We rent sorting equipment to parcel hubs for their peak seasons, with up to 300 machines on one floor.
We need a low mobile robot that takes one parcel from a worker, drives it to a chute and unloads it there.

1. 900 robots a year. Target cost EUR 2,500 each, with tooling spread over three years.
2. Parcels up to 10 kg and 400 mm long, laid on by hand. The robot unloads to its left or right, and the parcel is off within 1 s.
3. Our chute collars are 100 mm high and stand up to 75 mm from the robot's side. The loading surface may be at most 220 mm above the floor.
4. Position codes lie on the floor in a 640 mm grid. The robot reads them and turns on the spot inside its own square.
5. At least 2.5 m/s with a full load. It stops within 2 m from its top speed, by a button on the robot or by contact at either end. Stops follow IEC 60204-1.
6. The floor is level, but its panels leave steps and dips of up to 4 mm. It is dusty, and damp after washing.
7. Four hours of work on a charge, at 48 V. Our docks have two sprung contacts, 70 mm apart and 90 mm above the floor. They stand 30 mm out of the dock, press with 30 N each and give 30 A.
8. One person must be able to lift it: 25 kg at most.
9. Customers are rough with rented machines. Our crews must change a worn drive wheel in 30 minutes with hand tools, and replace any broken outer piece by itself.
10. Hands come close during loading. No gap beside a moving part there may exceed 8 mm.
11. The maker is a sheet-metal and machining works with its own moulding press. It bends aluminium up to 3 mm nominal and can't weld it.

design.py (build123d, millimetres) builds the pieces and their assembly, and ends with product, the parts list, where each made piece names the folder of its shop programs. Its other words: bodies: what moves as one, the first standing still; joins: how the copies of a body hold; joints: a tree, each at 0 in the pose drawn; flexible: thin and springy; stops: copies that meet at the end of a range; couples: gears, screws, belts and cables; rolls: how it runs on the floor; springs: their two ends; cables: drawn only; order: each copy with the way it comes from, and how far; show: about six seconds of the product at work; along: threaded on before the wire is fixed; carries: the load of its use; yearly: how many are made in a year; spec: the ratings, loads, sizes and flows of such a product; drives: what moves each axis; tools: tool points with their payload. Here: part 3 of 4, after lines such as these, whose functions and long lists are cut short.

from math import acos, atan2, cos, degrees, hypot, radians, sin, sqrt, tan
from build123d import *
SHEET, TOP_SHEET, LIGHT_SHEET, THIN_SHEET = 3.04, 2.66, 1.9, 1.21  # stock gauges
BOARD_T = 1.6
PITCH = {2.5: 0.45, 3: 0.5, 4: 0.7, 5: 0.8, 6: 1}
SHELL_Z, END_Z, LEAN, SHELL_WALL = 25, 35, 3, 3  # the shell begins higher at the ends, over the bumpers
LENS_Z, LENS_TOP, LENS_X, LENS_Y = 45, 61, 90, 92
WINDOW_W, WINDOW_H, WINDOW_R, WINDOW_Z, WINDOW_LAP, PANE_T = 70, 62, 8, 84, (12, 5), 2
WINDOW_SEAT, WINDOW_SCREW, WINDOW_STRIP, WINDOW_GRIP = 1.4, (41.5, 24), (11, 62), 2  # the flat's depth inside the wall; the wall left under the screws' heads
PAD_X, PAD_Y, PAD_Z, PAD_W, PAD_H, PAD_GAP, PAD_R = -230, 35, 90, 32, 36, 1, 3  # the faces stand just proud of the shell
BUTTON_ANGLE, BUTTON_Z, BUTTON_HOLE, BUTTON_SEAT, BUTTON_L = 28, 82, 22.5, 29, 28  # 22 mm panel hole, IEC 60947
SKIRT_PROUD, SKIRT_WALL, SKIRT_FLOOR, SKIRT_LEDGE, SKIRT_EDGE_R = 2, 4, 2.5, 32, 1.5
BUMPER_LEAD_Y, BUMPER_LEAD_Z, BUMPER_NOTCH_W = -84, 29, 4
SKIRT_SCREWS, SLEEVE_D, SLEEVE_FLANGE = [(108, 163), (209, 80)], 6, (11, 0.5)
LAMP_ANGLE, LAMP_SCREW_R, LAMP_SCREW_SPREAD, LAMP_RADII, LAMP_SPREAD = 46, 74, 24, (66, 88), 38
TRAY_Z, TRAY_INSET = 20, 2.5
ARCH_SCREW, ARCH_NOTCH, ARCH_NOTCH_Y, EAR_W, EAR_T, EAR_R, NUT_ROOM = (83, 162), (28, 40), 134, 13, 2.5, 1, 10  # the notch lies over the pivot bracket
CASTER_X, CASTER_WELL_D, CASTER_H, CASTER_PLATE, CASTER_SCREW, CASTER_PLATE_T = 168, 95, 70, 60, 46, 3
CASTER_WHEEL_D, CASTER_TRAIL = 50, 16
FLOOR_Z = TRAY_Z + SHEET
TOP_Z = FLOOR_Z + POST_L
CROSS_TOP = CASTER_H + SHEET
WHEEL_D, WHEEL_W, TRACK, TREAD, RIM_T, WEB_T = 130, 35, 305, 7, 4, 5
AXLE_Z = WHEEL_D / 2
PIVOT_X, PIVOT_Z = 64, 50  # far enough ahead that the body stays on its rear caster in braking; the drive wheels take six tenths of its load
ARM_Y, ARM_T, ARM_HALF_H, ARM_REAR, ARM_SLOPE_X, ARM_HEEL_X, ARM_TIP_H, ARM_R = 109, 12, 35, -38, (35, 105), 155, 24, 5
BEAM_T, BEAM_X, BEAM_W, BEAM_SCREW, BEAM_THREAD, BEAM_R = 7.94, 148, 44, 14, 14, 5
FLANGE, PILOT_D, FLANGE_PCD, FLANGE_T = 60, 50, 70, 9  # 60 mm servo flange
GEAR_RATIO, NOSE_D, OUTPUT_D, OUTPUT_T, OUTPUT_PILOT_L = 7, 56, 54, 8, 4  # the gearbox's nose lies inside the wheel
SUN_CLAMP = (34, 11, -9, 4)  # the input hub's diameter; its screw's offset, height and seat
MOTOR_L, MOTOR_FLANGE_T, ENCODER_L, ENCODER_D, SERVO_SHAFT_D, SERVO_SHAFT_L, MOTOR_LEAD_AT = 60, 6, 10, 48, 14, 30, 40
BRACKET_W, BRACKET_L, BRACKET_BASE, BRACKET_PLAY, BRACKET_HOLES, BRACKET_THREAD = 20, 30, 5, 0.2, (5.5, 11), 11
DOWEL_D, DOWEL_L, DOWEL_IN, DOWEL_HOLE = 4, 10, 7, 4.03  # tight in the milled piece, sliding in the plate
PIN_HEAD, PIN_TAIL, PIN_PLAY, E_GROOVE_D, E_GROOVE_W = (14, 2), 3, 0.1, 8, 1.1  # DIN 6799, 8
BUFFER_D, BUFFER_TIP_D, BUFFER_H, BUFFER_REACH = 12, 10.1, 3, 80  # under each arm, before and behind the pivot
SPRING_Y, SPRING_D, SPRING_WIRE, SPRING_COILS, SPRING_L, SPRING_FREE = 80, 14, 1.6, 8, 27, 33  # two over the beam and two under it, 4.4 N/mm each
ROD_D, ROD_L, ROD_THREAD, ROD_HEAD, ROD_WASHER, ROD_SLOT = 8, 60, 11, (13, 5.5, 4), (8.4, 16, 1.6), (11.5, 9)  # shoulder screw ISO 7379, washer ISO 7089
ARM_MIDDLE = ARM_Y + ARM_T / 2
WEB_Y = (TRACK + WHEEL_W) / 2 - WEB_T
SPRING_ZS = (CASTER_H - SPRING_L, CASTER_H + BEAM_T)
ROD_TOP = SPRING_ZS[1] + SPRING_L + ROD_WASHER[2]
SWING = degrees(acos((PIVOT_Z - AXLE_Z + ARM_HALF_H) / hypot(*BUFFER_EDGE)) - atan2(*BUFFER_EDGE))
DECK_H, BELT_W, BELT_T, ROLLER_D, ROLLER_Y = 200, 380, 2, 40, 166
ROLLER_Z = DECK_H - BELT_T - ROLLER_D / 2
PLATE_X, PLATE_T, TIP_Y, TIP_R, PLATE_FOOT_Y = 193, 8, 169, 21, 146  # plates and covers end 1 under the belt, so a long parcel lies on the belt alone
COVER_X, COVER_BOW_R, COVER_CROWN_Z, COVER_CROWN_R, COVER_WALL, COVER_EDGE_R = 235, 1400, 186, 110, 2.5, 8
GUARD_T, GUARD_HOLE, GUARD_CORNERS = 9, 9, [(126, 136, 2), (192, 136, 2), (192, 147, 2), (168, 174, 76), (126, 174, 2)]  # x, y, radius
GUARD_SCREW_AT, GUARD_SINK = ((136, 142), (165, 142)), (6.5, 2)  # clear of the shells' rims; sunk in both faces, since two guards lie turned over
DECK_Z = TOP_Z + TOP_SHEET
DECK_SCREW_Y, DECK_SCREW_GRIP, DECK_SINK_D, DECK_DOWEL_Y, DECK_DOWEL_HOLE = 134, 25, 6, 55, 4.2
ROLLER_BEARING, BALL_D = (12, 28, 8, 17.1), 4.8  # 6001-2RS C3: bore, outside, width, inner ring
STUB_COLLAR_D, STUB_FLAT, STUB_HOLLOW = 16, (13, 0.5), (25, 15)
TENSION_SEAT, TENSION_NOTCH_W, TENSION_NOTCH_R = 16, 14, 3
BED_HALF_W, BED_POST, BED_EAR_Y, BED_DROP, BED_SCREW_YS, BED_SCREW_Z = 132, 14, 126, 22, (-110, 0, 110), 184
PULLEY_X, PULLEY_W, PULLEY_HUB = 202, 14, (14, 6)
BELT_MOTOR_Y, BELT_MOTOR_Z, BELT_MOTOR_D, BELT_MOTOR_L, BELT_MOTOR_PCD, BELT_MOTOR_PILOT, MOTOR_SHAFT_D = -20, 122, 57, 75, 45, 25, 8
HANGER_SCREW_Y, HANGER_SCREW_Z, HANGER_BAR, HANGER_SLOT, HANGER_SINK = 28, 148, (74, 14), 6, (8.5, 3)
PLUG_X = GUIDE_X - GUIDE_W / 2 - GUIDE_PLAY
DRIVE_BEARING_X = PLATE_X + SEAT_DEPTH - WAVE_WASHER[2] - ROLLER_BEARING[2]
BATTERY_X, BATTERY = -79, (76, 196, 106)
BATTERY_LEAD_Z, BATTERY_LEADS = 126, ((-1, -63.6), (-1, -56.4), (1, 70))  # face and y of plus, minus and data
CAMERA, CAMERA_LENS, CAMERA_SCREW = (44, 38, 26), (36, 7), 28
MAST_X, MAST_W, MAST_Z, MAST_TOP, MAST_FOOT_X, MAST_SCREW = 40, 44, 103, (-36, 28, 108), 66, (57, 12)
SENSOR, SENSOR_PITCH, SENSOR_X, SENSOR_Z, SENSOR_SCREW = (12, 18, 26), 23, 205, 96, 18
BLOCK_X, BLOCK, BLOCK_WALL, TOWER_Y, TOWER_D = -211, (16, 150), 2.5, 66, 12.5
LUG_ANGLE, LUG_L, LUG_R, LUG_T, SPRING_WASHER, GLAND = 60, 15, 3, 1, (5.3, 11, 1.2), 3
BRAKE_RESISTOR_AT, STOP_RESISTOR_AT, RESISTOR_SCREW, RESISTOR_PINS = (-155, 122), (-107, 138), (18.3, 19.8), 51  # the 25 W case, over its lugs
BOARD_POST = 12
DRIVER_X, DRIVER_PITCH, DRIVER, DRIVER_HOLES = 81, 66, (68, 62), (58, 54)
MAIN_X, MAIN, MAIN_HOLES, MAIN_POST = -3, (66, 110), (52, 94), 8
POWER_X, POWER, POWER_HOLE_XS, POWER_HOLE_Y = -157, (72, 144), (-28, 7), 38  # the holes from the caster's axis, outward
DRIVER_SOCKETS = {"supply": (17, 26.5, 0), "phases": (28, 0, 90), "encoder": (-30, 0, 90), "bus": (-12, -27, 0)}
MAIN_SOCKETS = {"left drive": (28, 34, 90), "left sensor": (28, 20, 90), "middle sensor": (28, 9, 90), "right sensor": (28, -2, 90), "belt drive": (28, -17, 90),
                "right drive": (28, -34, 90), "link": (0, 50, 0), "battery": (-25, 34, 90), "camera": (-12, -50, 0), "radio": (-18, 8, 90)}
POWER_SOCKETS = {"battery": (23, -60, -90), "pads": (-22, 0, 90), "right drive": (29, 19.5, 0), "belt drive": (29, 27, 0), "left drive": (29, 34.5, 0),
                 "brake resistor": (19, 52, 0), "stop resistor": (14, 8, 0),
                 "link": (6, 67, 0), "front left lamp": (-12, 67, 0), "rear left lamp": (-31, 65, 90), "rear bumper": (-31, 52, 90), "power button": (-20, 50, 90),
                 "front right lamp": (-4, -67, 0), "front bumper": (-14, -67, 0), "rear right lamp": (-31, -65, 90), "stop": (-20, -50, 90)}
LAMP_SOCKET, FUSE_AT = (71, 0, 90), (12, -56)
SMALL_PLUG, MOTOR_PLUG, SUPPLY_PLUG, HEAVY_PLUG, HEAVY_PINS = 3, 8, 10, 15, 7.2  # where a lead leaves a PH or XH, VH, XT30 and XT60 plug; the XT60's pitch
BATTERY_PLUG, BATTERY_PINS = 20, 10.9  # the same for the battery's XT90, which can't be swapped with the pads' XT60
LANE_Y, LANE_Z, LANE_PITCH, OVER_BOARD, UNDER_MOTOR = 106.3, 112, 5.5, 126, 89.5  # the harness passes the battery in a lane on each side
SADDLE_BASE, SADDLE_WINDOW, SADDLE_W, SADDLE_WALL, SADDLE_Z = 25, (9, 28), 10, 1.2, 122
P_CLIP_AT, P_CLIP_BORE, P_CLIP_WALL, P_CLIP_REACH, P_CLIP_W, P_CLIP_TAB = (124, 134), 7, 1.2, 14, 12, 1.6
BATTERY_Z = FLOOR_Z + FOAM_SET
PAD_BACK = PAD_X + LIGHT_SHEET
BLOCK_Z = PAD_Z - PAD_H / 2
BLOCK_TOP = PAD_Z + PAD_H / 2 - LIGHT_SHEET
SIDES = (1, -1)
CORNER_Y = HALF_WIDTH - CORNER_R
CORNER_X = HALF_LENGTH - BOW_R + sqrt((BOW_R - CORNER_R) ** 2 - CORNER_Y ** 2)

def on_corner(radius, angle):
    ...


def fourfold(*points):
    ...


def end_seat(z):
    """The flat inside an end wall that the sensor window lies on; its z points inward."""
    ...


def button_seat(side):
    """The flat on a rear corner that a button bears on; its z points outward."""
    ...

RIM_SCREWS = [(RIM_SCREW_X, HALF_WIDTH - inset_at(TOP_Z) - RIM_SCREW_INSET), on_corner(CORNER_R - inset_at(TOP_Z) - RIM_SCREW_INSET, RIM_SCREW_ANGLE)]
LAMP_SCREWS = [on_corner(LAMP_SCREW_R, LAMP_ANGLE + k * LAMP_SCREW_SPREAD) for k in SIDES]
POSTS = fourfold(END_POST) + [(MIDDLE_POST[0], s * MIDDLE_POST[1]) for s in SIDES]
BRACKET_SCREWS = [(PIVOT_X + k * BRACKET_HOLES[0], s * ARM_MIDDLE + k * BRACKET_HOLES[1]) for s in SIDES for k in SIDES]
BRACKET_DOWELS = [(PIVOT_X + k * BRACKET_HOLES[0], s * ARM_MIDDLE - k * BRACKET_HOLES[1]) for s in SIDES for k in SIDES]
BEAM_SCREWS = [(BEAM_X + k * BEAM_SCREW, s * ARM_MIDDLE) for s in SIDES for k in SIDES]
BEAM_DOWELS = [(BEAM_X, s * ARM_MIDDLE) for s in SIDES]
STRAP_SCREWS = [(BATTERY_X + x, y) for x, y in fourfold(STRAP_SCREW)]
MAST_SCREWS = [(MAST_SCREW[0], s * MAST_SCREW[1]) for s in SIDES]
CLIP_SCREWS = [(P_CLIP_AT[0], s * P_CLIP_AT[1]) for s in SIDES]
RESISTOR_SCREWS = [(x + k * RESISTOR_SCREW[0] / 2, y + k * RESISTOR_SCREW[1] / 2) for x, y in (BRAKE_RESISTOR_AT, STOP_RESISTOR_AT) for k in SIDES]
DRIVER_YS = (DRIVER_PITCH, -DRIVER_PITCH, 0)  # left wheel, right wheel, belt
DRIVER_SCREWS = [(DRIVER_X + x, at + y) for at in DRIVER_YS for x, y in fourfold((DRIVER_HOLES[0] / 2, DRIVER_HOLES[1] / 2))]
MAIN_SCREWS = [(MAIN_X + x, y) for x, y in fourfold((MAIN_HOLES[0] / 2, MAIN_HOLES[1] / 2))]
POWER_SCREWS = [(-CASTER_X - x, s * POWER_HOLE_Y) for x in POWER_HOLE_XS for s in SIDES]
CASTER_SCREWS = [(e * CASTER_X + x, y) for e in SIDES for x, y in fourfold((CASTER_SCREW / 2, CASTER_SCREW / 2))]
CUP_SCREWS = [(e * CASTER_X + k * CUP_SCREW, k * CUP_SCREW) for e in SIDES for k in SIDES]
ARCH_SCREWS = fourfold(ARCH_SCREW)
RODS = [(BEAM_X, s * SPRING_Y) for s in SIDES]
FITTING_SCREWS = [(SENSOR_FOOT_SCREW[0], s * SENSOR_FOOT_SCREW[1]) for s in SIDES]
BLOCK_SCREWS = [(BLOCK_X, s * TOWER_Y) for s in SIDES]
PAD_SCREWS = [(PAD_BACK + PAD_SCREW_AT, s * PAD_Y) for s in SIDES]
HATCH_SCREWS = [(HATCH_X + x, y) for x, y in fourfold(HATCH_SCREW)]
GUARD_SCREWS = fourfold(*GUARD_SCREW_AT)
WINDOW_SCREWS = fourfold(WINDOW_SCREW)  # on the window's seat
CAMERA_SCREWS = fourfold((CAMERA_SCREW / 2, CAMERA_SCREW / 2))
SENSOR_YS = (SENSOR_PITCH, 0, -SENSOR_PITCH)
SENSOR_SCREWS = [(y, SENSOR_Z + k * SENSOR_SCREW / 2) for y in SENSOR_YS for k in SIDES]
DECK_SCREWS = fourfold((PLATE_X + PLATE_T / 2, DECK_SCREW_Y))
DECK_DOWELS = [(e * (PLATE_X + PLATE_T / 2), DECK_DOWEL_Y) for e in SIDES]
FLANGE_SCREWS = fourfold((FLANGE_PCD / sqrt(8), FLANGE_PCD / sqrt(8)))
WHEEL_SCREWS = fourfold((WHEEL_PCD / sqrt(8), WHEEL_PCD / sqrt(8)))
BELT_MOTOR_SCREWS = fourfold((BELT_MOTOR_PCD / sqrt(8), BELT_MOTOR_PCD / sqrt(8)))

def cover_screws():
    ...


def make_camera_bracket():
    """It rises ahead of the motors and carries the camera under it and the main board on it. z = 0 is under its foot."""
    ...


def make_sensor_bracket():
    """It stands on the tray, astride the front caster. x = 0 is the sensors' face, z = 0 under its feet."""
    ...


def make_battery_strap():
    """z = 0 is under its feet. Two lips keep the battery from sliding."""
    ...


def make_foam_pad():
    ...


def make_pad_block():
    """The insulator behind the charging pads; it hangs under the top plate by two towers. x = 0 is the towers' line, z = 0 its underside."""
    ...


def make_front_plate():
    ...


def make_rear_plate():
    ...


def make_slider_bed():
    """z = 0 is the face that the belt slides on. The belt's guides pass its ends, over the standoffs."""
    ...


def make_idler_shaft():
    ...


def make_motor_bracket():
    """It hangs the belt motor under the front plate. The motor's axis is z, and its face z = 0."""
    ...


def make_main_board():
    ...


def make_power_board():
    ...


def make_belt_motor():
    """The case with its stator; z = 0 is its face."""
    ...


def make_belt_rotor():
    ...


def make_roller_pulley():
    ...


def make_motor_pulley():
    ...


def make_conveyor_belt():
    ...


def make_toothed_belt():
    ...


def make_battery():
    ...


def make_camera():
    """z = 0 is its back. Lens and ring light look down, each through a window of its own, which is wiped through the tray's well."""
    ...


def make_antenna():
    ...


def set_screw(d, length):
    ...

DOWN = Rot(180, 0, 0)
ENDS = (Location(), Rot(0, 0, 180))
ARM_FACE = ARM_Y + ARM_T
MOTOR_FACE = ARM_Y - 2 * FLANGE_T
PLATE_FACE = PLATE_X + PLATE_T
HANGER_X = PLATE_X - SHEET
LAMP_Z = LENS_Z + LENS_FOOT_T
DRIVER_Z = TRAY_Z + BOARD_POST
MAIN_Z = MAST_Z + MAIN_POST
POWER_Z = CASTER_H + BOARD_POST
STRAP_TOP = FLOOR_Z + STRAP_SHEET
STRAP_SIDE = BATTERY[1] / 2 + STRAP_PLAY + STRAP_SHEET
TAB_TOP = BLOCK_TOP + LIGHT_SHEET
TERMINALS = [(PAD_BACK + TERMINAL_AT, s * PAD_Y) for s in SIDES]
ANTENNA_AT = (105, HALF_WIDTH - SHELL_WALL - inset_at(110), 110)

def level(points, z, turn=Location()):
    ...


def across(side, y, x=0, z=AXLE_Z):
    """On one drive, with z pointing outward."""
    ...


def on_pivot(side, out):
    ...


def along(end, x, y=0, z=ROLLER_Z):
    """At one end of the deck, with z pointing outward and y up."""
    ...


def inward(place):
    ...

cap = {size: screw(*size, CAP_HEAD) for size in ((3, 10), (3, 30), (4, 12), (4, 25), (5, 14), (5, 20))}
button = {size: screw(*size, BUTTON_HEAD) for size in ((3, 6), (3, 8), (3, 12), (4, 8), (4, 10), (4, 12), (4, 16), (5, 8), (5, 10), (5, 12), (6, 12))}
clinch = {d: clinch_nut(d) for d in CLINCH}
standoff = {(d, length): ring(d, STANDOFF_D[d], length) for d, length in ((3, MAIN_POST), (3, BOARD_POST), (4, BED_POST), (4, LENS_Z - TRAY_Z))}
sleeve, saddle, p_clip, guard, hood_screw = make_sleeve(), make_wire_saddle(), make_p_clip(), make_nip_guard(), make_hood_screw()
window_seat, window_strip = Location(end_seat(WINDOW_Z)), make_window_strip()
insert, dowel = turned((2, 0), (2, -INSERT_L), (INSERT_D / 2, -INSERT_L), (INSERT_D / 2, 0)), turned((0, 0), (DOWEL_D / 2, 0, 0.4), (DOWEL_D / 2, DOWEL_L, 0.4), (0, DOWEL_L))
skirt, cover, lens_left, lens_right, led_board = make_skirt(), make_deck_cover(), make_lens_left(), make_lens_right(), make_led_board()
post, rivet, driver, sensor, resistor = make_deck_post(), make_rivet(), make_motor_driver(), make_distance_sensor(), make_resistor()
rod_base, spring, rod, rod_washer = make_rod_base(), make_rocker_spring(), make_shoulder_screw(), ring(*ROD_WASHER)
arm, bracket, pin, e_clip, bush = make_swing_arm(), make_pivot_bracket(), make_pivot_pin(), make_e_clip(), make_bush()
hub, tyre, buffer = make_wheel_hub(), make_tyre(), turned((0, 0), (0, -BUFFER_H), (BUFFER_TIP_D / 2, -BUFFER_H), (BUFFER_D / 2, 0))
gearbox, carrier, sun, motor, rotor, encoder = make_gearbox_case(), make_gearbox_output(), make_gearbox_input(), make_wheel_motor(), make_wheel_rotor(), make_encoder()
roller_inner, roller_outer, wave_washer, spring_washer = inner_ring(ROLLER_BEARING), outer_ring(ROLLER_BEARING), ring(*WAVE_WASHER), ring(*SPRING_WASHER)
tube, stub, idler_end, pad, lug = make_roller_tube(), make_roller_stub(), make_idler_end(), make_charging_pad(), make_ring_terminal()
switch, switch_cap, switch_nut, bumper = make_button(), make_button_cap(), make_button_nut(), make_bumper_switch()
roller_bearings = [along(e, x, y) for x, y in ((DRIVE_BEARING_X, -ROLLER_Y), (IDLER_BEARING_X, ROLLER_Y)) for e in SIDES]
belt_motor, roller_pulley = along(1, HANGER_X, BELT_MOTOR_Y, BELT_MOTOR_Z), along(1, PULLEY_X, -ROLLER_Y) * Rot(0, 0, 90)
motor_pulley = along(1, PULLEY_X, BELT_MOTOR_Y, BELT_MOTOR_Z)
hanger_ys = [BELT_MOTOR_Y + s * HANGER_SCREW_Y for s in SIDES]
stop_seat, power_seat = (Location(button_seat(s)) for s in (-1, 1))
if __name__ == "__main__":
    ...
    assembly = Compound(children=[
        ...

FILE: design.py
        *[at * dowel for at in level(BRACKET_DOWELS, FLOOR_Z + DOWEL_IN - DOWEL_L) + level(BEAM_DOWELS, CASTER_H - DOWEL_IN) + level(DECK_DOWELS, DECK_Z + DOWEL_IN - DOWEL_L)],  # Dowel
        *[inward(on_pivot(s, -BRACKET_L / 2)) * pin for s in SIDES],  # Pivot pin
        *[on_pivot(s, BRACKET_L / 2 + PIN_PLAY + 0.05) * Rot(0, 0, 90 * s) * e_clip for s in SIDES],  # E-clip
        *[at * bush for s in SIDES for at in (inward(on_pivot(s, -ARM_T / 2)), on_pivot(s, ARM_T / 2))],  # Bush
        *[Pos(PIVOT_X + k * BUFFER_REACH, s * ARM_MIDDLE, FLOOR_Z) * DOWN * buffer for s in SIDES for k in SIDES],  # Buffer
        *[at * rod_base for at in level(RODS, FLOOR_Z)],  # Rod base
        *[at * spring for z in SPRING_ZS for at in level(RODS, z)],  # Rocker spring
        *[at * rod_washer for at in level(RODS, ROD_TOP - ROD_WASHER[2])],  # Rod washer
        *[across(s, WEB_Y) * hub for s in SIDES],  # Wheel hub
        *[across(s, WEB_Y) * tyre for s in SIDES],  # Tyre
        *[across(s, ARM_Y) * gearbox for s in SIDES],  # Gearbox case
        *[across(s, ARM_Y) * carrier for s in SIDES],  # Gearbox output
        *[across(s, ARM_Y) * sun for s in SIDES],  # Gearbox input
        *[across(s, MOTOR_FACE) * motor for s in SIDES],  # Wheel motor
        *[across(s, MOTOR_FACE) * rotor for s in SIDES],  # Wheel rotor
        *[across(s, MOTOR_FACE - MOTOR_L) * encoder for s in SIDES],  # Encoder
        along(1, PLATE_X) * make_front_plate(),  # Front plate-1
        along(1, -PLATE_X) * make_rear_plate(),  # Rear plate-1
        Pos(0, 0, DECK_H - BELT_T) * make_slider_bed(),  # Slider bed-1
        *[along(1, 0, y) * tube for y in (-ROLLER_Y, ROLLER_Y)],  # Roller tube
        *[along(e, PLUG_X, -ROLLER_Y) * Rot(0, 0, 90) * stub for e in SIDES],  # Roller stub
        *[along(e, PLUG_X, ROLLER_Y) * idler_end for e in SIDES],  # Idler end
        along(1, 0, ROLLER_Y) * Rot(0, 0, 90) * make_idler_shaft(),  # Idler shaft-1
        *[at * roller_inner for at in roller_bearings],  # Roller bearing inner
        *[at * roller_outer for at in roller_bearings],  # Roller bearing outer
        *[along(e, DRIVE_BEARING_X + ROLLER_BEARING[2], -ROLLER_Y) * wave_washer for e in SIDES],  # Wave washer
        along(1, 0, -ROLLER_Y) * make_conveyor_belt(),  # Conveyor belt-1
        belt_motor * make_motor_bracket(),  # Motor bracket-1
        belt_motor * make_belt_motor(),  # Belt motor-1
        belt_motor * make_belt_rotor(),  # Belt rotor-1
        motor_pulley * make_motor_pulley(),  # Motor pulley-1
        roller_pulley * make_roller_pulley(),  # Roller pulley-1
        along(1, PULLEY_X + PULLEY_W / 2, -ROLLER_Y) * make_toothed_belt(),  # Toothed belt-1
        Pos(BATTERY_X, 0, FLOOR_Z) * make_foam_pad(),  # Foam pad-1
        Pos(BATTERY_X, 0, BATTERY_Z) * make_battery(),  # Battery-1
        Pos(BATTERY_X, 0, FLOOR_Z) * make_battery_strap(),  # Battery strap-1
        Pos(0, 0, FLOOR_Z) * make_camera_bracket(),  # Camera bracket-1
        Pos(0, 0, MAST_Z) * make_camera(),  # Camera-1
        Pos(SENSOR_X, 0, FLOOR_Z) * make_sensor_bracket(),  # Sensor bracket-1
        *[Pos(SENSOR_X, y, SENSOR_Z) * sensor for y in SENSOR_YS],  # Distance sensor
        Pos(BLOCK_X, 0, BLOCK_Z) * make_pad_block(),  # Pad block-1
        *[Pos(PAD_BACK, s * PAD_Y, BLOCK_TOP) * pad for s in SIDES],  # Charging pad
        *[at * Rot(0, 0, -s * LUG_ANGLE) * lug for s, at in zip(SIDES, level(TERMINALS, TAB_TOP))],  # Ring terminal
        *[at * spring_washer for at in level(TERMINALS, TAB_TOP + LUG_T)],  # Terminal washer
        Pos(POWER_X, 0, POWER_Z) * make_power_board(),  # Power board-1
        Pos(MAIN_X, 0, MAIN_Z) * make_main_board(),  # Main board-1
        *[Pos(DRIVER_X, y, DRIVER_Z) * driver for y in DRIVER_YS],  # Motor driver
        *[end * Pos(CORNER_X, s * CORNER_Y, LAMP_Z) * Rot(0, 0, s * LAMP_ANGLE) * led_board for end in ENDS for s in SIDES],  # LED board
        Pos(*BRAKE_RESISTOR_AT, FLOOR_Z) * resistor,  # Brake resistor-1
        Pos(*STOP_RESISTOR_AT, FLOOR_Z) * resistor,  # Stop resistor-1
        Pos(ANTENNA_AT) * Rot(90 + LEAN, 0, 0) * make_antenna(),  # Antenna-1
        *[end * bumper for end in ENDS],  # Bumper switch
        *[Pos(BATTERY_X, s * STRAP_SIDE, SADDLE_Z) * end * saddle for s, end in zip(SIDES, ENDS)],  # Wire saddle
        *[at * end * p_clip for at, end in zip(level(CLIP_SCREWS, FLOOR_Z), ENDS[::-1])],  # P-clip
        *[at * sleeve for at in level(fourfold(*SKIRT_SCREWS), TRAY_Z - SKIRT_FLOOR)],  # Skirt sleeve
        stop_seat * switch,  # Stop button-1
        stop_seat * switch_cap,  # Stop button cap-1
        power_seat * switch,  # Power button-1
        power_seat * switch_cap,  # Power button cap-1
        *[at * Pos(0, 0, -SHELL_WALL) * switch_nut for at in (stop_seat, power_seat)],  # Button nut
        *[at * clinch[4] for at in level(fourfold(*SKIRT_SCREWS), FLOOR_Z)],  # Skirt nut
        *[at * clinch[4] for at in level(STRAP_SCREWS + MAST_SCREWS + CLIP_SCREWS + ARCH_SCREWS + CUP_SCREWS, TRAY_Z, DOWN)],  # Tray nut
        *[at * clinch[3] for at in level(RESISTOR_SCREWS, TRAY_Z, DOWN)],  # Resistor nut
        *[at * clinch[5] for at in level(CASTER_SCREWS[4:], CROSS_TOP)],  # Caster nut
        *[at * clinch[4] for at in level(FITTING_SCREWS, TRAY_Z, DOWN)],  # Fitting nut
        *[at * clinch[3] for at in level(DECK_SCREWS + HATCH_SCREWS + GUARD_SCREWS, TOP_Z, DOWN)],  # Top nut
        *[window_seat * at * clinch[3] for at in level(WINDOW_SCREWS, PANE_T + LIGHT_SHEET)],  # Window nut
        *[at * clinch[5] for at in level(TERMINALS, BLOCK_TOP, DOWN)],  # Terminal nut
        *[along(e, PLATE_X - BED_POST, y, BED_SCREW_Z) * standoff[4, BED_POST] for e in SIDES for y in BED_SCREW_YS],  # Bed standoff
        *[inward(along(1, HANGER_X, y, HANGER_SCREW_Z)) * clinch[4] for y in hanger_ys],  # Bracket nut
        *[at * standoff[3, BOARD_POST] for at in level(DRIVER_SCREWS, TRAY_Z) + level(POWER_SCREWS, CASTER_H)],  # Board standoff
        *[at * standoff[3, MAIN_POST] for at in level(MAIN_SCREWS, MAST_Z)],  # Main standoff
        *[at * standoff[4, LENS_Z - TRAY_Z] for at in level(fourfold(*LAMP_SCREWS), TRAY_Z)],  # Lamp standoff
        *[at * insert for at in level(fourfold(*RIM_SCREWS), TOP_Z) + level(PAD_SCREWS, BLOCK_TOP) + level(BLOCK_SCREWS, TOP_Z)],  # Insert
        *[at * button[5, 10] for at in level(CASTER_SCREWS, CASTER_H - CASTER_PLATE_T, DOWN)],  # Caster screw
        *[at * button[4, 12] for at in level(BRACKET_SCREWS, TRAY_Z, DOWN)],  # Pivot screw
        *[at * cap[5, 20] for at in level(BEAM_SCREWS, CASTER_H + BEAM_T)],  # Beam screw
        *[at * rod for at in level(RODS, ROD_TOP)],  # Shoulder screw

        *[at * button[6, 12] for at in level(RODS, TRAY_Z, DOWN)],  # Base screw
        *[at * button[4, 8] for at in level(ARCH_SCREWS, FLOOR_Z + EAR_T)],  # Arch screw
        *[at * button[4, 8] for at in level(CUP_SCREWS, FLOOR_Z + EAR_T)],  # Cup screw
        *[at * button[4, 8] for at in level(CLIP_SCREWS, FLOOR_Z + P_CLIP_TAB)],  # Clip screw
        *[across(s, ARM_FACE) * at * cap[5, 20] for s in SIDES for at in level(FLANGE_SCREWS, 0)],  # Gearbox screw
        *[across(s, MOTOR_FACE - MOTOR_FLANGE_T) * at * cap[5, 14] for s in SIDES for at in level(FLANGE_SCREWS, 0, DOWN)],  # Motor screw
        *[across(s, ARM_Y) * Pos(SUN_CLAMP[3], *SUN_CLAMP[1:3]) * Rot(0, 90, 0) * cap[4, 12] for s in SIDES],  # Clamp screw
        *[across(s, WEB_Y + WEB_T) * at * button[5, 12] for s in SIDES for at in level(WHEEL_SCREWS, 0)],  # Wheel screw
        *[at * hood_screw for at in level(POSTS, DECK_Z)],  # Hood screw
        *[at * button[6, 12] for at in level(POSTS, TRAY_Z, DOWN)],  # Post screw
        *[at * button[4, 8] for at in level(fourfold(*RIM_SCREWS), DECK_Z)],  # Shell screw
        *[at * button[4, 8] for at in level(BLOCK_SCREWS, DECK_Z)],  # Block screw
        *[at * button[3, 8] for at in level(HATCH_SCREWS, DECK_Z + LIGHT_SHEET)],  # Hatch screw
        *[at * button[3, 12] for at in level(GUARD_SCREWS, DECK_Z + GUARD_T - GUARD_SINK[1])],  # Guard screw
        *[window_seat * at * button[3, 8] for at in level(WINDOW_SCREWS, -WINDOW_GRIP, DOWN)],  # Window screw
        *[at * cap[3, 30] for at in level(DECK_SCREWS, DECK_Z + DECK_SCREW_GRIP)],  # Deck screw
        *[along(e, PLATE_FACE, y, BED_SCREW_Z) * button[4, 16] for e in SIDES for y in BED_SCREW_YS],  # Bed screw
        *[Pos(e * (PLATE_X + PLATE_T / 2), ROLLER_Y + TENSION_SEAT, ROLLER_Z) * Rot(-90, 0, 0) * cap[4, 25] for e in SIDES],  # Tension screw
        *[belt_motor * at * button[4, 10] for at in level(BELT_MOTOR_SCREWS, SHEET)],  # Belt motor screw
        *[along(1, PLATE_FACE - HANGER_SINK[1], y, HANGER_SCREW_Z) * button[4, 10] for y in hanger_ys],  # Bracket screw
        roller_pulley * Pos(ROLLER_BEARING[0] / 2 - STUB_FLAT[1] + 8, 0, PULLEY_W / 2) * Rot(0, 90, 0) * set_screw(4, 8),  # Roller set screw-1
        motor_pulley * Pos(0, 0.5 - MOTOR_SHAFT_D / 2 - 4, -PULLEY_HUB[1] / 2) * Rot(90, 0, 0) * set_screw(3, 4),  # Motor set screw-1
        *[along(e, PLATE_FACE + COVER_WALL) * at * cap[3, 10] for e in SIDES for at in level(cover_screws(), 0)],  # Cover screw
        *[at * button[4, 8] for at in level(fourfold(*SKIRT_SCREWS), TRAY_Z - SKIRT_FLOOR, DOWN)],  # Skirt screw
        *[at * button[4, 8] for at in level(STRAP_SCREWS, STRAP_TOP)],  # Strap screw
        *[at * button[4, 8] for at in level(MAST_SCREWS, FLOOR_Z + SHEET)],  # Mast screw
        *[at * button[4, 8] for at in level(FITTING_SCREWS, FLOOR_Z + LIGHT_SHEET)],  # Fitting screw
        *[at * button[4, 8] for at in level(PAD_SCREWS, TAB_TOP)],  # Pad screw
        *[at * button[5, 8] for at in level(TERMINALS, TAB_TOP + LUG_T + SPRING_WASHER[2])],  # Terminal screw
        *[at * button[3, 8] for at in level(CAMERA_SCREWS, MAST_Z + SHEET)],  # Camera screw
        *[inward(along(1, SENSOR_X - LIGHT_SHEET, y, z)) * button[3, 6] for y, z in SENSOR_SCREWS],  # Sensor screw
        *[at * button[3, 8] for at in level(RESISTOR_SCREWS, FLOOR_Z + 2.5)],  # Resistor screw
        *[at * button[3, 6] for at in level(DRIVER_SCREWS, DRIVER_Z + BOARD_T) + level(POWER_SCREWS, POWER_Z + BOARD_T) + level(MAIN_SCREWS, MAIN_Z + BOARD_T)],  # Board screw
        *[at * button[4, 10] for at in level(fourfold(*LAMP_SCREWS), LAMP_Z + BOARD_T)],  # Lamp screw
    ])


# ================================================================ the product
def copies(name, *numbers):
    """The names of these copies; one number alone stands for copies 1 to that number."""
    return [f"{name}-{n}" for n in (range(1, numbers[0] + 1) if len(numbers) == 1 else numbers)]


def made(name, material, finish, **more):
    return {name: {"folder": name.lower().replace(" ", "_"), "material": material, "finish": finish, **more}}


def standard(size, *names):
    return {name: {"bought": size} for name in names}


def unit(sold_as, name, grams, finish, material="steel", **more):
    return {name: {"bought": sold_as, "grams": grams, "finish": finish, "material": material, **more}}


def threads(d, *spans, male=False, pitch=None):
    return [{"male": male, "d": d, "pitch": pitch or PITCH[d], "from": list(a), "to": list(b)} for a, b in spans]


def through(points, z0, z1):
    return [((x, y, z0), (x, y, z1)) for x, y in points]


def put(names, way, travel, **more):
    return {"put": [names] if isinstance(names, str) else names, "from": list(way), "travel": travel, **more}


UP, BELOW, AHEAD, BEHIND = (0, 0, 1), (0, 0, -1), (1, 0, 0), (-1, 0, 0)
WINDOW_WAY = end_seat(WINDOW_Z).z_dir  # from inside the shell
ORANGE, BLUE, BLACK, BAR, PLATE = "#e27c1c plastic", "#86b4ff plastic", "#1c1c1e plastic", "aluminium 6061-T6", "aluminium 5052-H32"
WHEEL_MOTOR = "brushless servo motor, 60 mm frame, 70 long, shaft 14 x 30, 48 V 150 W, 0.46 N m at 3100 rpm, with Hall sensors and 4096 count encoder"
GEARBOX = "wheel-hub planetary gearbox 7:1, 60 mm frame, 74 long, lip-sealed, output flange on two bearings for 1 kN"
BELT_MOTOR = "brushless motor, 57 mm, 48 V 80 W, 0.66 N m at 1150 rpm, with Hall sensors"
CASTER = "twin-wheel swivel caster, 50 mm antistatic polyurethane wheels, 40 kg"
STOP_BUTTON, POWER_BUTTON = "stop button 22 mm, latching, normally closed, 24 V 3 A", "power button 22 mm, latching, 60 V 2 A"
SIDE_NAMES, END_NAMES = ("left", "right"), ("front", "rear")
SLEEVES = {1: copies("Skirt sleeve", 1, 2, 5, 6), 2: copies("Skirt sleeve", 3, 4, 7, 8)}


def drive_steps(n, s):
    """One wheel drive is built on the bench, from its arm outward."""
    out, inside, pair, four = (0, s, 0), (0, -s, 0), (2 * n - 1, 2 * n), range(4 * n - 3, 4 * n + 1)
    return [
        {"group": f"gearbox {n}", "steps": [
            {"put": [f"Gearbox case-{n}", f"Gearbox output-{n}", f"Gearbox input-{n}"]},
            put([f"Wheel motor-{n}", f"Wheel rotor-{n}", f"Encoder-{n}"], inside, 40), put(copies("Motor screw", *four), inside, 80),
            put(f"Clamp screw-{n}", AHEAD, 45)]},
        {"group": f"bracket {n}", "steps": [{"put": [f"Pivot bracket-{n}"]}, put(copies("Dowel", *pair), BELOW, 12)]},
        {"group": f"drive {n}", "steps": [
            {"put": [f"Swing arm-{n}"]}, put(f"Bush-{pair[0]}", inside, 15), put(f"Bush-{pair[1]}", out, 15), put(f"Dowel-{4 + n}", UP, 12),
            put(f"@bracket {n}", BELOW, 45), put(f"Pivot pin-{n}", inside, 45), put(f"E-clip-{n}", UP, 20),
            put(f"@gearbox {n}", inside, 70), put(copies("Gearbox screw", *four), out, 70)]},
    ]


def wheel_steps(n, s):
    """A wheel goes on from the side, and comes off the same way."""
    return [{"group": f"wheel {n}", "steps": [{"put": [f"Wheel hub-{n}"]}, {"put": [f"Tyre-{n}"], "in_place": "poured"}]},  # it is injected round the hub
            put(f"@wheel {n}", (0, s, 0), 60), put(copies("Wheel screw", *range(4 * n - 3, 4 * n + 1)), (0, s, 0), 30)]


def caster_steps(n):
    return [put([f"Caster plate-{n}", f"Caster fork-{n}", f"Caster wheels-{n}"], BELOW, 60), put(copies("Caster screw", *range(4 * n - 3, 4 * n + 1)), BELOW, 70)]


def roller_bearing(k):
    return [f"Roller bearing inner-{k}", f"Roller bearing outer-{k}"]


TRAY_NUTS = copies("Tray nut", 16) + copies("Fitting nut", 2) + copies("Resistor nut", 4)
ORDER = [
    {"put": ["Tray-1"]},
    put(copies("Skirt nut", 8), UP, 10), put(TRAY_NUTS, BELOW, 10),
    put(copies("Board standoff", 12) + copies("Lamp standoff", 8), BELOW, 30),
    put(copies("Caster cup", 2), UP, 20), put(copies("Cup screw", 4), UP, 45),
    {"group": "cross member", "steps": [{"put": ["Cross member-1"]}, put(copies("Caster nut", 4), UP, 10), put(copies("Board standoff", 13, 14, 15, 16), BELOW, 15)]},
    put("@cross member", UP, 50), put(copies("Rivet", 4), UP, 20), *caster_steps(2),
    *[{"group": f"skirt {n}", "steps": [{"put": [f"Skirt-{n}"]}, put(f"Bumper switch-{n}", way, 70), put(SLEEVES[n], BELOW, 10)]} for n, way in ((1, AHEAD), (2, BEHIND))],
    put("@skirt 1", BELOW, 40), put("@skirt 2", BELOW, 40), put(copies("Skirt screw", 8), BELOW, 15),
    put(copies("Buffer", 4), UP, 10), put(copies("P-clip", 2), UP, 15), put(copies("Clip screw", 2), UP, 20),
    put(copies("Rod base", 2), UP, 15), put(copies("Base screw", 2), BELOW, 20), put(copies("Rocker spring", 2), UP, 15),
    *drive_steps(1, 1), *drive_steps(2, -1),
    {"group": "rocker", "steps": [{"put": ["Caster beam-1"]}, put("@drive 1", BELOW, 45), put("@drive 2", BELOW, 45), put(copies("Beam screw", 4), UP, 30)]},
    put("@rocker", UP, 60), put(copies("Pivot screw", 4), BELOW, 20), *caster_steps(1),
    put(copies("Rocker spring", 3, 4), UP, 15), put(copies("Rod washer", 2), UP, 10), put(copies("Shoulder screw", 2), UP, 80),
    *wheel_steps(1, 1), *wheel_steps(2, -1), put(["Wheel arch left-1", "Wheel arch right-1"], UP, 120), put(copies("Arch screw", 4), UP, 20),
    put(["Brake resistor-1", "Stop resistor-1"], UP, 20), put(copies("Resistor screw", 4), UP, 20),
    put("Foam pad-1", UP, 120), put("Battery-1", UP, 120), put("Battery strap-1", UP, 120), put(copies("Strap screw", 4), UP, 120),
    put("Wire saddle-1", (0, 1, 0), 12), put("Wire saddle-2", (0, -1, 0), 12),
    {"group": "camera", "steps": [
        {"put": ["Camera bracket-1"]}, put(copies("Main standoff", 4), BELOW, 12), put("Camera-1", BELOW, 20), put(copies("Camera screw", 4), UP, 15),
        put("Main board-1", UP, 10), put(copies("Board screw", 17, 18, 19, 20), UP, 15)]},
    put("@camera", UP, 110), put(copies("Mast screw", 2), UP, 20),
    put(copies("Motor driver", 3), UP, 110), put(copies("Board screw", 12), UP, 20),
    {"group": "sensors", "steps": [{"put": ["Sensor bracket-1"]}, put(copies("Distance sensor", 3), AHEAD, 10), put(copies("Sensor screw", 6), BEHIND, 25)]},
    put("@sensors", UP, 70), put(copies("Fitting screw", 2), UP, 45),
    put("Power board-1", UP, 60), put(copies("Board screw", 13, 14, 15, 16), UP, 40),
    put(copies("Lens left", 2) + copies("Lens right", 2), UP, 20), put(copies("LED board", 4), UP, 20), put(copies("Lamp screw", 8), UP, 20),
    put(copies("Deck post", 6), UP, 30), put(copies("Post screw", 6), BELOW, 20),  # now the chassis' harness is laid and plugged, the bumpers' leads with it
    *[{"group": f"window strip {n}", "steps": [{"put": [f"Window strip-{n}"]}, put(copies("Window nut", 2 * n - 1, 2 * n), WINDOW_WAY, 10)]} for n in (1, 2)],
    {"group": "front shell", "steps": [
        {"put": ["Front shell-1"]}, put(copies("Insert", 1, 2, 5, 6), UP, 12), put("Sensor window-1", BEHIND, 20),
        put("@window strip 1", WINDOW_WAY, 20), put("@window strip 2", WINDOW_WAY, 20), put(copies("Window screw", 4), -WINDOW_WAY, 20),
        put("Antenna-1", (0, -1, 0), 20)]},
    {"group": "rear shell", "steps": [
        {"put": ["Rear shell-1"]}, put(copies("Insert", 3, 4, 7, 8), UP, 12)]},
    *[{"group": f"pad {n}", "steps": [
        {"put": [f"Charging pad-{n}"]}, put(f"Terminal nut-{n}", BELOW, 10), put(f"Ring terminal-{n}", UP, 10), put(f"Terminal washer-{n}", UP, 10),
        put(f"Terminal screw-{n}", UP, 15)]} for n in (1, 2)],
    {"group": "pads", "steps": [
        {"put": ["Pad block-1"]}, put(copies("Insert", 9, 10, 11, 12), UP, 12), put("@pad 1", UP, 45), put("@pad 2", UP, 45), put(copies("Pad screw", 2), UP, 15)]},
    {"group": "hood", "steps": [
        {"put": ["Top plate-1"]}, put(copies("Top nut", 16), BELOW, 10),
        put("@rear shell", BELOW, 130), put("@front shell", BELOW, 130), put(copies("Shell screw", 8), UP, 20), put(copies("Nip guard", 4), UP, 10), put(copies("Guard screw", 8), UP, 20),
        {"put": ["@pads"], "path": [[20, 0, 0], [0, 0, -130]]}, put(copies("Block screw", 2), UP, 20),
        *[step for n, (name, s) in enumerate((("Stop button", -1), ("Power button", 1)), 1) for step in (
            put([f"{name}-1", f"{name} cap-1"], button_seat(s).z_dir, 35), put(f"Button nut-{n}", -button_seat(s).z_dir, 35))]]},
    put("@hood", UP, 130), put(copies("Hood screw", 6), UP, 25),
    put("Hatch-1", UP, 20), put(copies("Hatch screw", 4), UP, 15),  # after the leads of pads, buttons and antenna are plugged through it
    {"group": "drive roller", "steps": [
        {"put": ["Roller tube-1"]}, put("Roller stub-1", AHEAD, 30), put("Roller stub-2", BEHIND, 30),
        put(roller_bearing(1), AHEAD, 30), put(roller_bearing(2), BEHIND, 30)]},
    *[{"group": f"idler end {n}", "steps": [{"put": [f"Idler end-{n}"]}, put(roller_bearing(n + 2), way, 30)]} for n, way in ((1, BEHIND), (2, AHEAD))],
    {"group": "idler", "steps": [{"put": ["Idler shaft-1"]}, put("@idler end 2", BEHIND, 50), put("Roller tube-2", AHEAD, 410), put("@idler end 1", AHEAD, 50)]},
    {"group": "bed", "steps": [{"put": ["Slider bed-1"]}, put(copies("Bed standoff", 1, 2, 3), BEHIND, 20), put(copies("Bed standoff", 4, 5, 6), AHEAD, 20)]},
    {"group": "belt motor", "steps": [
        {"put": ["Motor bracket-1"]}, put(copies("Bracket nut", 2), BEHIND, 8), put(["Belt motor-1", "Belt rotor-1"], BEHIND, 30),
        put(copies("Belt motor screw", 4), AHEAD, 25)]},
    {"group": "toothed belt", "steps": [  # the flanged pulley goes into the loop where this is wide
        {"put": ["Toothed belt-1"]}, {"put": ["Motor pulley-1"], "path": [[0, -(ROLLER_Y + BELT_MOTOR_Y) / 2, (ROLLER_Z - BELT_MOTOR_Z) / 2], [25, 0, 0]]}]},
    {"group": "front plate", "steps": [{"put": ["Front plate-1"]}, put("Dowel-7", BELOW, 12), put("Wave washer-1", BEHIND, 15)]},
    {"group": "deck", "steps": [
        {"put": ["Rear plate-1"]}, put("Dowel-8", BELOW, 12), put("Wave washer-2", AHEAD, 15), put("@bed", AHEAD, 20), put(copies("Bed screw", 4, 5, 6), BEHIND, 20),
        put("@drive roller", AHEAD, 35), put("@idler", AHEAD, 20),
        {"put": ["Conveyor belt-1"], "in_place": "threaded"},  # slack, with the idler at the inner end of its slot
        put("@front plate", AHEAD, 30), put(copies("Bed screw", 1, 2, 3), AHEAD, 20), put(copies("Tension screw", 2), (0, 1, 0), 35),
        put("Roller pulley-1", AHEAD, 20), put("Roller set screw-1", UP, 20), put("@belt motor", BELOW, 40),
        put("@toothed belt", AHEAD, 25), put("Motor set screw-1", BELOW, 25), put(copies("Bracket screw", 2), AHEAD, 25)]},
    put("@deck", UP, 70), put(copies("Deck screw", 4), UP, 70),
    put("Deck cover-1", AHEAD, 25), put("Deck cover-2", BEHIND, 25), put(copies("Cover screw", 4)[:2], AHEAD, 45), put(copies("Cover screw", 3, 4), BEHIND, 45),
]

# Floor loads, with 10 kg on the belt: about 71 N on each tyre, 79 on the front caster and 69 on the rear one.
# The rear caster stays down in braking to 5.0 m/s2 with the parcel in the middle, and to 3.6 with it 50 forward; every stop is ramped at 2.5.
# On a level floor the four springs balance each other; off level they add 2.2 N m a degree, so the body doesn't fall onto its buffers.
BODIES = {"chassis": ["Tray-1"], "rocker": ["Caster beam-1", *copies("Beam screw", 4), "Caster plate-1", *copies("Caster screw", 4)]}
JOINTS = [{"name": "suspension", "type": "hinge", "on": "chassis", "moves": "rocker", "at": [PIVOT_X, 0, PIVOT_Z], "axis": [0, 1, 0], "range": [-SWING, SWING],
           "lifted": True}]
SPRINGS = [{"copy": f"Rocker spring-{2 * k + n}", "from": [low, [x, y, z]], "to": [high, [x, y, z + SPRING_L]]}
           for k, (z, low, high) in enumerate(zip(SPRING_ZS, ("chassis", "rocker"), ("rocker", "chassis"))) for n, (x, y) in enumerate(RODS, 1)]
JOINS, COUPLES, STOPS, DRIVES = [], [], [], []
for n, (side, s) in enumerate(zip(SIDE_NAMES, SIDES), 1):
    pair, four = (2 * n - 1, 2 * n), range(4 * n - 3, 4 * n + 1)
    own = lambda *names: [f"{name}-{n}" for name in names]
    BODIES["rocker"] += (own("Swing arm", "Gearbox case", "Wheel motor", "Encoder") + [f"Dowel-{4 + n}"] + copies("Bush", *pair)
                         + copies("Gearbox screw", *four) + copies("Motor screw", *four))
    BODIES[f"{side} wheel"] = own("Wheel hub", "Tyre", "Gearbox output") + copies("Wheel screw", *four)
    BODIES[f"{side} rotor"] = own("Wheel rotor", "Gearbox input", "Clamp screw")
    JOINTS += [
        {"name": f"{side} wheel", "type": "hinge", "on": "rocker", "moves": f"{side} wheel", "at": [0, s * TRACK / 2, AXLE_Z], "axis": [0, 1, 0]},
        {"name": f"{side} rotor", "type": "hinge", "on": "rocker", "moves": f"{side} rotor", "at": [0, s * (MOTOR_FACE - MOTOR_L / 2), AXLE_Z], "axis": [0, 1, 0]}]
    COUPLES += [{"follows": f"{side} rotor", "drive": f"{side} wheel", "ratio": GEAR_RATIO, "between": own("Gearbox input", "Gearbox output"), "unit": True}]
    STOPS += [{"joint": "suspension", "at": k * SWING, "between": [f"Swing arm-{n}", f"Buffer-{b}"]} for k, b in zip(SIDES, pair)]
    DRIVES += [{"joint": f"{side} wheel", "by": own("Wheel motor", "Wheel rotor"), "rated": 3.0, "peak": 6.0, "speed": 2650, "brake": False}]
    JOINS += [[*own("Tyre", "Wheel hub"), "overmould"], [*own("Gearbox input", "Wheel rotor"), "clamp"], [*own("E-clip", "Pivot pin"), "snap"],
              [f"Dowel-{4 + n}", f"Swing arm-{n}", "press"], *[[f"Buffer-{k}", "Tray-1", "glue"] for k in pair]]
    JOINS += [[f"{a}-{k}", f"{b}-{n}", "press"] for k in pair for a, b in (("Bush", "Swing arm"), ("Dowel", "Pivot bracket"))]
for n, (end, e, host) in enumerate(zip(END_NAMES, SIDES, ("rocker", "chassis")), 1):
    BODIES[f"{end} fork"], BODIES[f"{end} caster"] = [f"Caster fork-{n}"], [f"Caster wheels-{n}"]
    JOINTS += [
        {"name": f"{end} swivel", "type": "hinge", "on": host, "moves": f"{end} fork", "at": [e * CASTER_X, 0, CASTER_H - 6], "axis": [0, 0, 1]},
        {"name": f"{end} caster", "type": "hinge", "on": f"{end} fork", "moves": f"{end} caster", "at": [e * CASTER_X - CASTER_TRAIL, 0, CASTER_WHEEL_D / 2], "axis": [0, 1, 0]}]
    JOINS += [[f"Roller stub-{n}", "Roller tube-1", "press"], [f"Idler end-{n}", "Roller tube-2", "press"], [f"Bumper switch-{n}", f"Skirt-{n}", "glue"],
              [f"Wire saddle-{n}", "Battery strap-1", "glue"], *[[sleeve, f"Skirt-{n}", "press"] for sleeve in SLEEVES[n]],
              [f"Roller bearing inner-{n}", f"Roller stub-{n}", "press"], [f"Roller bearing outer-{n + 2}", f"Idler end-{n}", "press"],
              [f"Dowel-{6 + n}", f"{end.capitalize()} plate-1", "press"], [f"Terminal nut-{n}", f"Charging pad-{n}", "press"]]
BODIES["drive roller"] = ["Roller tube-1", *copies("Roller stub", 2), *copies("Roller bearing inner", 2), "Roller pulley-1", "Roller set screw-1"]
BODIES["idler"] = ["Roller tube-2", *copies("Idler end", 2), *copies("Roller bearing outer", 3, 4)]
BODIES["belt rotor"] = ["Belt rotor-1", "Motor pulley-1", "Motor set screw-1"]
JOINTS += [{"name": name, "type": "hinge", "on": "chassis", "moves": body, "at": at, "axis": [1, 0, 0]} for name, body, at in (
    ("belt", "drive roller", [0, -ROLLER_Y, ROLLER_Z]), ("idler", "idler", [0, ROLLER_Y, ROLLER_Z]), ("belt rotor", "belt rotor", [HANGER_X - BELT_MOTOR_L / 2, BELT_MOTOR_Y, BELT_MOTOR_Z]))]
COUPLES += [{"follows": "idler", "drive": "belt", "between": ["Roller tube-2", "Roller tube-1"], "belt": "Conveyor belt-1"},
            {"follows": "belt rotor", "drive": "belt", "between": ["Motor pulley-1", "Roller pulley-1"], "belt": "Toothed belt-1"}]
DRIVES += [{"joint": "belt", "by": ["Belt motor-1", "Belt rotor-1"], "rated": 1.4, "peak": 2.8, "speed": 2730, "brake": False}]
JOINS += [["Antenna-1", "Front shell-1", "glue"], ["Foam pad-1", "Tray-1", "glue"]]
JOINS += [[part, host, "press"] for host, parts in {
    "Tray-1": copies("Skirt nut", 8) + TRAY_NUTS + copies("Board standoff", 12) + copies("Lamp standoff", 8),
    "Cross member-1": copies("Caster nut", 4) + copies("Board standoff", 13, 14, 15, 16), "Top plate-1": copies("Top nut", 16),
    "Window strip-1": copies("Window nut", 1, 2), "Window strip-2": copies("Window nut", 3, 4),
    "Camera bracket-1": copies("Main standoff", 4), "Slider bed-1": copies("Bed standoff", 6), "Motor bracket-1": copies("Bracket nut", 2),
    # The knurled inserts are melted in
    "Front shell-1": copies("Insert", 1, 2, 5, 6), "Rear shell-1": copies("Insert", 3, 4, 7, 8), "Pad block-1": copies("Insert", 9, 10, 11, 12)}.items() for part in parts]


def cable(d, colour, *corners, start="chassis"):
    """A lead along these corners, each rounded."""
    corners, stations = [Vector(c) for c in corners], []
    ways = [(b - a).normalized() for a, b in zip(corners, corners[1:])]
    for corner, before, after in zip(corners[1:], ways, ways[1:]):
        reach = 3.2 * d * tan(radians(before.get_angle(after)) / 2)
        stations += [(corner - before * reach, before), (corner + after * reach, after)]
    stations = [(corners[0], ways[0]), *stations, (corners[-1], ways[-1])]
    return {"d": d, "finish": f"{colour} rubber", "through": [
        [start if k < 2 else "chassis", [round(v, 2) for v in at], [round(v, 4) for v in way]] for k, (at, way) in enumerate(stations)]}


def plug(origin, socket, depth, height, dx=0, dy=0):
    """The last two corners of a lead that comes down into a socket from this height."""
    x, y = origin[0] + socket[0] + dx, origin[1] + socket[1] + dy
    return (x, y, height), (x, y, origin[2] + BOARD_T + depth)


def to_power(name, depth, height, **shift):
    return plug((POWER_X, 0, POWER_Z), POWER_SOCKETS[name], depth, height, **shift)


def from_power(name, depth, height, **shift):
    return to_power(name, depth, height, **shift)[::-1]


def from_main(name, height=OVER_BOARD):
    return plug((MAIN_X, 0, MAIN_Z), MAIN_SOCKETS[name], SMALL_PLUG, height)[::-1]


def to_driver(y, name, depth, height):
    return plug((DRIVER_X, y, DRIVER_Z), DRIVER_SOCKETS[name], depth, height)


def to_lamp(end, side, height):
    x, y = on_corner(LAMP_SOCKET[0], LAMP_ANGLE)
    return plug((0, 0, LAMP_Z), (end * x, side * y), SMALL_PLUG, height)


def lane(name, depth, side, row, until):
    """From a socket of the power board up into a lane, and along it."""
    z = LANE_Z + row * LANE_PITCH
    return *from_power(name, depth, z), (POWER_X + POWER_SOCKETS[name][0], side * LANE_Y, z), (until, side * LANE_Y, z)


def through_clip(side, row):
    """On from a lane's upper rows, over the rocker's arm, and down through the P-clip on the tray."""
    x, y, z = P_CLIP_AT[0], side * (P_CLIP_AT[1] + P_CLIP_REACH), FLOOR_Z + P_CLIP_WALL + P_CLIP_BORE / 2 + 3 * (row - 3.5)
    return (x - 34 + 3 * row, y, LANE_Z + (row - 3) * LANE_PITCH), (x - 34 + 3 * row, y, z), (x + 26 - 2 * row, y, z)


def to_bumper(end):
    """Out through the skirt's notch, to the back of the safety edge."""
    return (end * 214, end * BUMPER_LEAD_Y, BUMPER_LEAD_Z), (end * 230, end * BUMPER_LEAD_Y, BUMPER_LEAD_Z)


# The electrics
# Rails:
#   48 V battery: 13 lithium cells in series, 10 Ah, 30 A behind a 40 A fuse. The pads reach it through an ideal diode and a switch, both 100 V MOSFETs;
#     the battery never reaches the pads, and a sense line proves it.
#   48 V drives: from the battery through a 20 A fuse and a 200 V DC 20 A contactor with a switched precharge resistor across it; 10 A rated, 20 A for a moment.
#     Over 57.5 V the clamp switches in the brake resistor, which takes 330 W. 40 ms after the contactor has dropped, a MOSFET lays the rail on the stop resistor,
#     behind a 7.5 A fuse. The main board reads the rail at each start and stop, and so finds a stuck contact or an open brake path.
#   12 V, 3 A: converter on the power board, behind the power button. Main board, camera, lamps, contactor's coil, stop loop, and the drivers' logic.
#     Diodes feed it from the battery and from the pads, so that a dock wakes a robot whose battery has cut off.
#   5 V, 1 A, and 3.3 V, 0.8 A: on the main board, for the distance sensors, processor, inertial sensor and radio.
#   Each driver makes its own 12 V, 5 V and 3.3 V for its gates, encoder and processor. With the 48 V cut it lives on the bus's 12 V, and goes on counting.
#   It reads each phase's current from a 5 milliohm shunt, through an amplifier.
# Loads and inputs:
#   Left and right wheel motor, 4 A rated, 8 A peak: drivers 1 and 2; 3 x 0.75 mm2 into a VH plug. Encoder, Hall sensors and thermistor: 8 cores into a PH plug.
#   Belt motor, 2 A rated, 4 A peak: driver 3; the same two leads, Hall sensors only, each with a second plug at the motor.
#   Drivers: 2 x 1.5 mm2 with XT30 plugs from the power board; 12 V, CAN, address, the stop loop's state and the gate enable from the main board, 7 cores.
#     The battery reports on the same bus.
#   Camera and three distance sensors: supply and serial line, 4 cores each, from the main board. Antenna: coaxial lead to the radio module.
#   Stop button, rear bumper and front bumper lie in one loop, and any of them makes a stop of category 1 (IEC 60204-1): the drivers brake under power at 2.5 m/s2
#     and then hold; a timer without software blocks the bridges after 1.4 s and drops the contactor after 1.6 s. The logic stays on, and only a command restarts it.
#     The stop takes 1.2 s and 1.8 m from 3 m/s, and 0.2 m from 1 m/s. Docks, and whatever the distance sensors see, are approached at 0.1 m/s, and reverse is never faster:
#     that stop takes 4 of the 6 mm that the bumper has left after it switches. A hit on a deck corner starts the same braking by the inertial sensor or the wheels' lag, but neither lies in the loop.
#   No motor has a holding brake: the floor is level, and at a dock the drivers hold the wheels against its contacts. After the cut or a loss of power
#     the motors brake through the bridges' diodes and the stop resistor, with 46 N for each m/s.
#   Four LED boards, 35 mA each: 2 cores from the power board. There is no fan. All boards have a conformal coat against floor dust.
#   The hood's leads (pads, buttons, antenna) are plugged through the hatch. Each bumper's lead has a second plug behind the skirt.
#   A lead of several cores is drawn as one, and without its plugs and ties
CABLES = []
for colour, s, (_, y), (lug_x, lug_y) in zip(("red", "black"), SIDES, BATTERY_LEADS, TERMINALS):
    barrel = (lug_x + LUG_L * cos(radians(LUG_ANGLE)), lug_y - s * LUG_L * sin(radians(LUG_ANGLE)), TAB_TOP + LUG_R)
    CABLES += [cable(4, colour, (BATTERY_X - BATTERY[0] / 2 - GLAND, y, BATTERY_LEAD_Z), *to_power("battery", BATTERY_PLUG, BATTERY_LEAD_Z, dy=-s * BATTERY_PINS / 2)),
               cable(4, colour, barrel, *to_power("pads", HEAVY_PLUG, barrel[2] + 2, dy=s * HEAVY_PINS / 2))]
for name, y, row in zip(("left drive", "right drive", "belt drive"), DRIVER_YS, (0, 2, 1)):
    turn = DRIVER_X + DRIVER_SOCKETS["supply"][0] - (0 if row else DRIVER[0] / 2)
    CABLES += [cable(5, "black", *lane(name, SUPPLY_PLUG, 1, row, turn), *to_driver(y, "supply", SUPPLY_PLUG, LANE_Z + row * LANE_PITCH)),
               cable(3, "grey", *from_main(name), *to_driver(y, "bus", SMALL_PLUG, OVER_BOARD))]
for side, s, y in zip(SIDE_NAMES, SIDES, DRIVER_YS):
    lead_y, encoder_y, seat = s * (MOTOR_FACE - MOTOR_LEAD_AT), s * (MOTOR_FACE - MOTOR_L - ENCODER_L / 2), button_seat(s)
    CABLES += [
        cable(5, "black", (FLANGE / 2 + GLAND, lead_y, AXLE_Z), (45, lead_y, AXLE_Z), (75, s * 58, 88), *to_driver(y, "phases", MOTOR_PLUG, 82), start="rocker"),
        cable(3.5, "grey", (ENCODER_D / 2 + GLAND, encoder_y, AXLE_Z), (54, encoder_y, AXLE_Z), (54, s * 46, 52), *to_driver(y, "encoder", SMALL_PLUG, 52), start="rocker"),
        cable(2.5, "grey", *from_power(f"rear {side} lamp", SMALL_PLUG, 104), (-198, s * 78, 104), (-198, s * 100, 104), *to_lamp(-1, s, 104)),
        cable(2.5, "grey", *lane(f"front {side} lamp", SMALL_PLUG, s, 4, 88), *through_clip(s, 4), (150, s * 146, 75), *to_lamp(1, s, 75)),
        cable(2.5, "grey", seat.offset(-BUTTON_L).origin, seat.offset(-BUTTON_L - 22).origin, (-163, s * 104, 121), (-163, s * 25, 121),
              *to_power("power button" if s > 0 else "stop", SMALL_PLUG, 121))]
for k, (name, y) in enumerate(zip(("left sensor", "middle sensor", "right sensor"), SENSOR_YS)):
    x, run = 62 - 4 * k, -8 - 4 * k
    CABLES += [cable(2.5, "grey", *from_main(name), (x, run, OVER_BOARD), (x, run, UNDER_MOTOR), (125, run, UNDER_MOTOR), (170, y, UNDER_MOTOR), (189, y, UNDER_MOTOR),
                     (200, y, SENSOR_Z), (SENSOR_X, y, SENSOR_Z))]
HALL_X, PHASE_X, GLAND_Y = HANGER_X - BELT_MOTOR_L + 12, HANGER_X - BELT_MOTOR_L + 24, BELT_MOTOR_Y + BELT_MOTOR_D / 2 + GLAND
LINK_Z, RESISTOR_PIN_Z = LANE_Z + 3 * LANE_PITCH + 0.5, FLOOR_Z + 9.2
CABLES += [
    cable(5, "black", (PHASE_X, GLAND_Y, BELT_MOTOR_Z), (PHASE_X, 40, BELT_MOTOR_Z), (170, 102, BELT_MOTOR_Z), (114, 102, 104), (114, 30, 100), *to_driver(0, "phases", MOTOR_PLUG, 72)),
    cable(3, "grey", (HALL_X, GLAND_Y, BELT_MOTOR_Z), (HALL_X, 88, BELT_MOTOR_Z), (106, 88, 108), (106, 14, 108), *to_driver(0, "encoder", SMALL_PLUG, 68)),
    cable(4, "grey", *lane("link", SMALL_PLUG, 1, 3.1, MAIN_X), *from_main("link", LINK_Z)[::-1]),
    cable(3, "grey", *from_main("battery"), (MAIN_X + MAIN_SOCKETS["battery"][0], BATTERY_LEADS[2][1], BATTERY_LEAD_Z), (BATTERY_X + BATTERY[0] / 2 + GLAND, BATTERY_LEADS[2][1], BATTERY_LEAD_Z)),
    cable(3, "grey", *from_main("camera"), (-35, -68, OVER_BOARD), (-35, -68, 97), (-35, 0, 97), (-CAMERA[0] / 2, 0, 97)),
    cable(1.2, "black", *plug((MAIN_X, 0, MAIN_Z), MAIN_SOCKETS["radio"], 2, LINK_Z, -9, -5)[::-1], (14, 24, LINK_Z), (112, 90, LINK_Z), (120, 112, 116), (145, 140, 85),
          (120, 160, 85), (120, 165, ANTENNA_AT[2]), (120, ANTENNA_AT[1] - 0.8, ANTENNA_AT[2])),
    cable(2.5, "grey", *from_power("rear bumper", SMALL_PLUG, 114), (-204, -BUMPER_LEAD_Y, 114), (-204, -BUMPER_LEAD_Y, BUMPER_LEAD_Z), to_bumper(-1)[1]),
    cable(2.5, "grey", *lane("front bumper", SMALL_PLUG, -1, 3, 85), *through_clip(-1, 3), (180, -128, BUMPER_LEAD_Z), (200, -98, BUMPER_LEAD_Z), *to_bumper(1))]
for name, (x, y), over, pin in (("brake resistor", BRAKE_RESISTOR_AT, (-146, 100), 4), ("stop resistor", STOP_RESISTOR_AT, (-127, 118), 2)):
    CABLES += [cable(2, "white", *from_power(name, MOTOR_PLUG, 102, dx=pin * k), (over[0] + 2 * k, 80, 102), (over[0] + 3 * k, over[1], 70),
                     *[(x + k * (RESISTOR_PINS / 2 - 1), y, z) for z in (52, RESISTOR_PIN_Z)]) for k in SIDES]

BUTTON_THREAD = threads(22, ((0, 0, 0), (0, 0, -15)), male=True, pitch=1)

product = {
    "name": "Cross-belt parcel sorting robot",
    "yearly": 900,
    "pieces": {
        **made("Front shell", "PC-ABS", ORANGE), **made("Rear shell", "PC-ABS", ORANGE), **made("Deck cover", "PC-ABS", BLACK),
        **made("Skirt", "TPU", "#202124 plastic"), **made("Lens left", "PC", BLUE), **made("Lens right", "PC", BLUE),
        **made("Wheel arch left", "PC-ABS", BLACK), **made("Wheel arch right", "PC-ABS", BLACK), **made("Caster cup", "PC-ABS", BLACK),
        **made("Rod base", BAR, "aluminium"), **made("Rocker spring", "spring steel", "steel"),
        **made("Sensor window", "acrylic", "#120c0c plastic"),  # black, but clear to infrared
        **made("Tray", PLATE, "black paint"), **made("Top plate", PLATE, "black paint"), **made("Cross member", PLATE, "aluminium"),
        **made("Hatch", PLATE, "aluminium"), **made("Caster beam", PLATE, "aluminium"),
        **made("Camera bracket", PLATE, "aluminium"), **made("Sensor bracket", PLATE, "aluminium"), **made("Motor bracket", PLATE, "aluminium"), **made("Window strip", PLATE, "aluminium"),
        **made("Battery strap", PLATE, "aluminium"), **made("Foam pad", "foam", "dark grey foam"), **made("Deck post", BAR, "aluminium"),
        **made("Swing arm", BAR, "aluminium"), **made("Pivot bracket", BAR, "aluminium"), **made("Pivot pin", "stainless steel 303", "stainless steel"),
        **made("Wheel hub", BAR, "aluminium"), **made("Tyre", "TPU", "#2a2a2c plastic"),
        **made("Front plate", BAR, "black anodised"), **made("Rear plate", BAR, "black anodised"),
        **made("Slider bed", "stainless steel 304", "stainless steel"), **made("Roller tube", BAR, "aluminium"),
        **made("Roller stub", "free-cutting steel 11SMnPb30", "blackened steel"), **made("Idler end", BAR, "aluminium"), **made("Idler shaft", "steel C45", "blackened steel"),
        **made("Nip guard", "acetal (POM)", "black plastic"), **made("Pad block", "PA6-GF30 V0", "black plastic"), **made("Charging pad", "copper", "copper"),

        **made("Power board", "FR4", "green"), **made("Main board", "FR4", "green"), **made("Motor driver", "FR4", "green"), **made("LED board", "FR4", "white"),
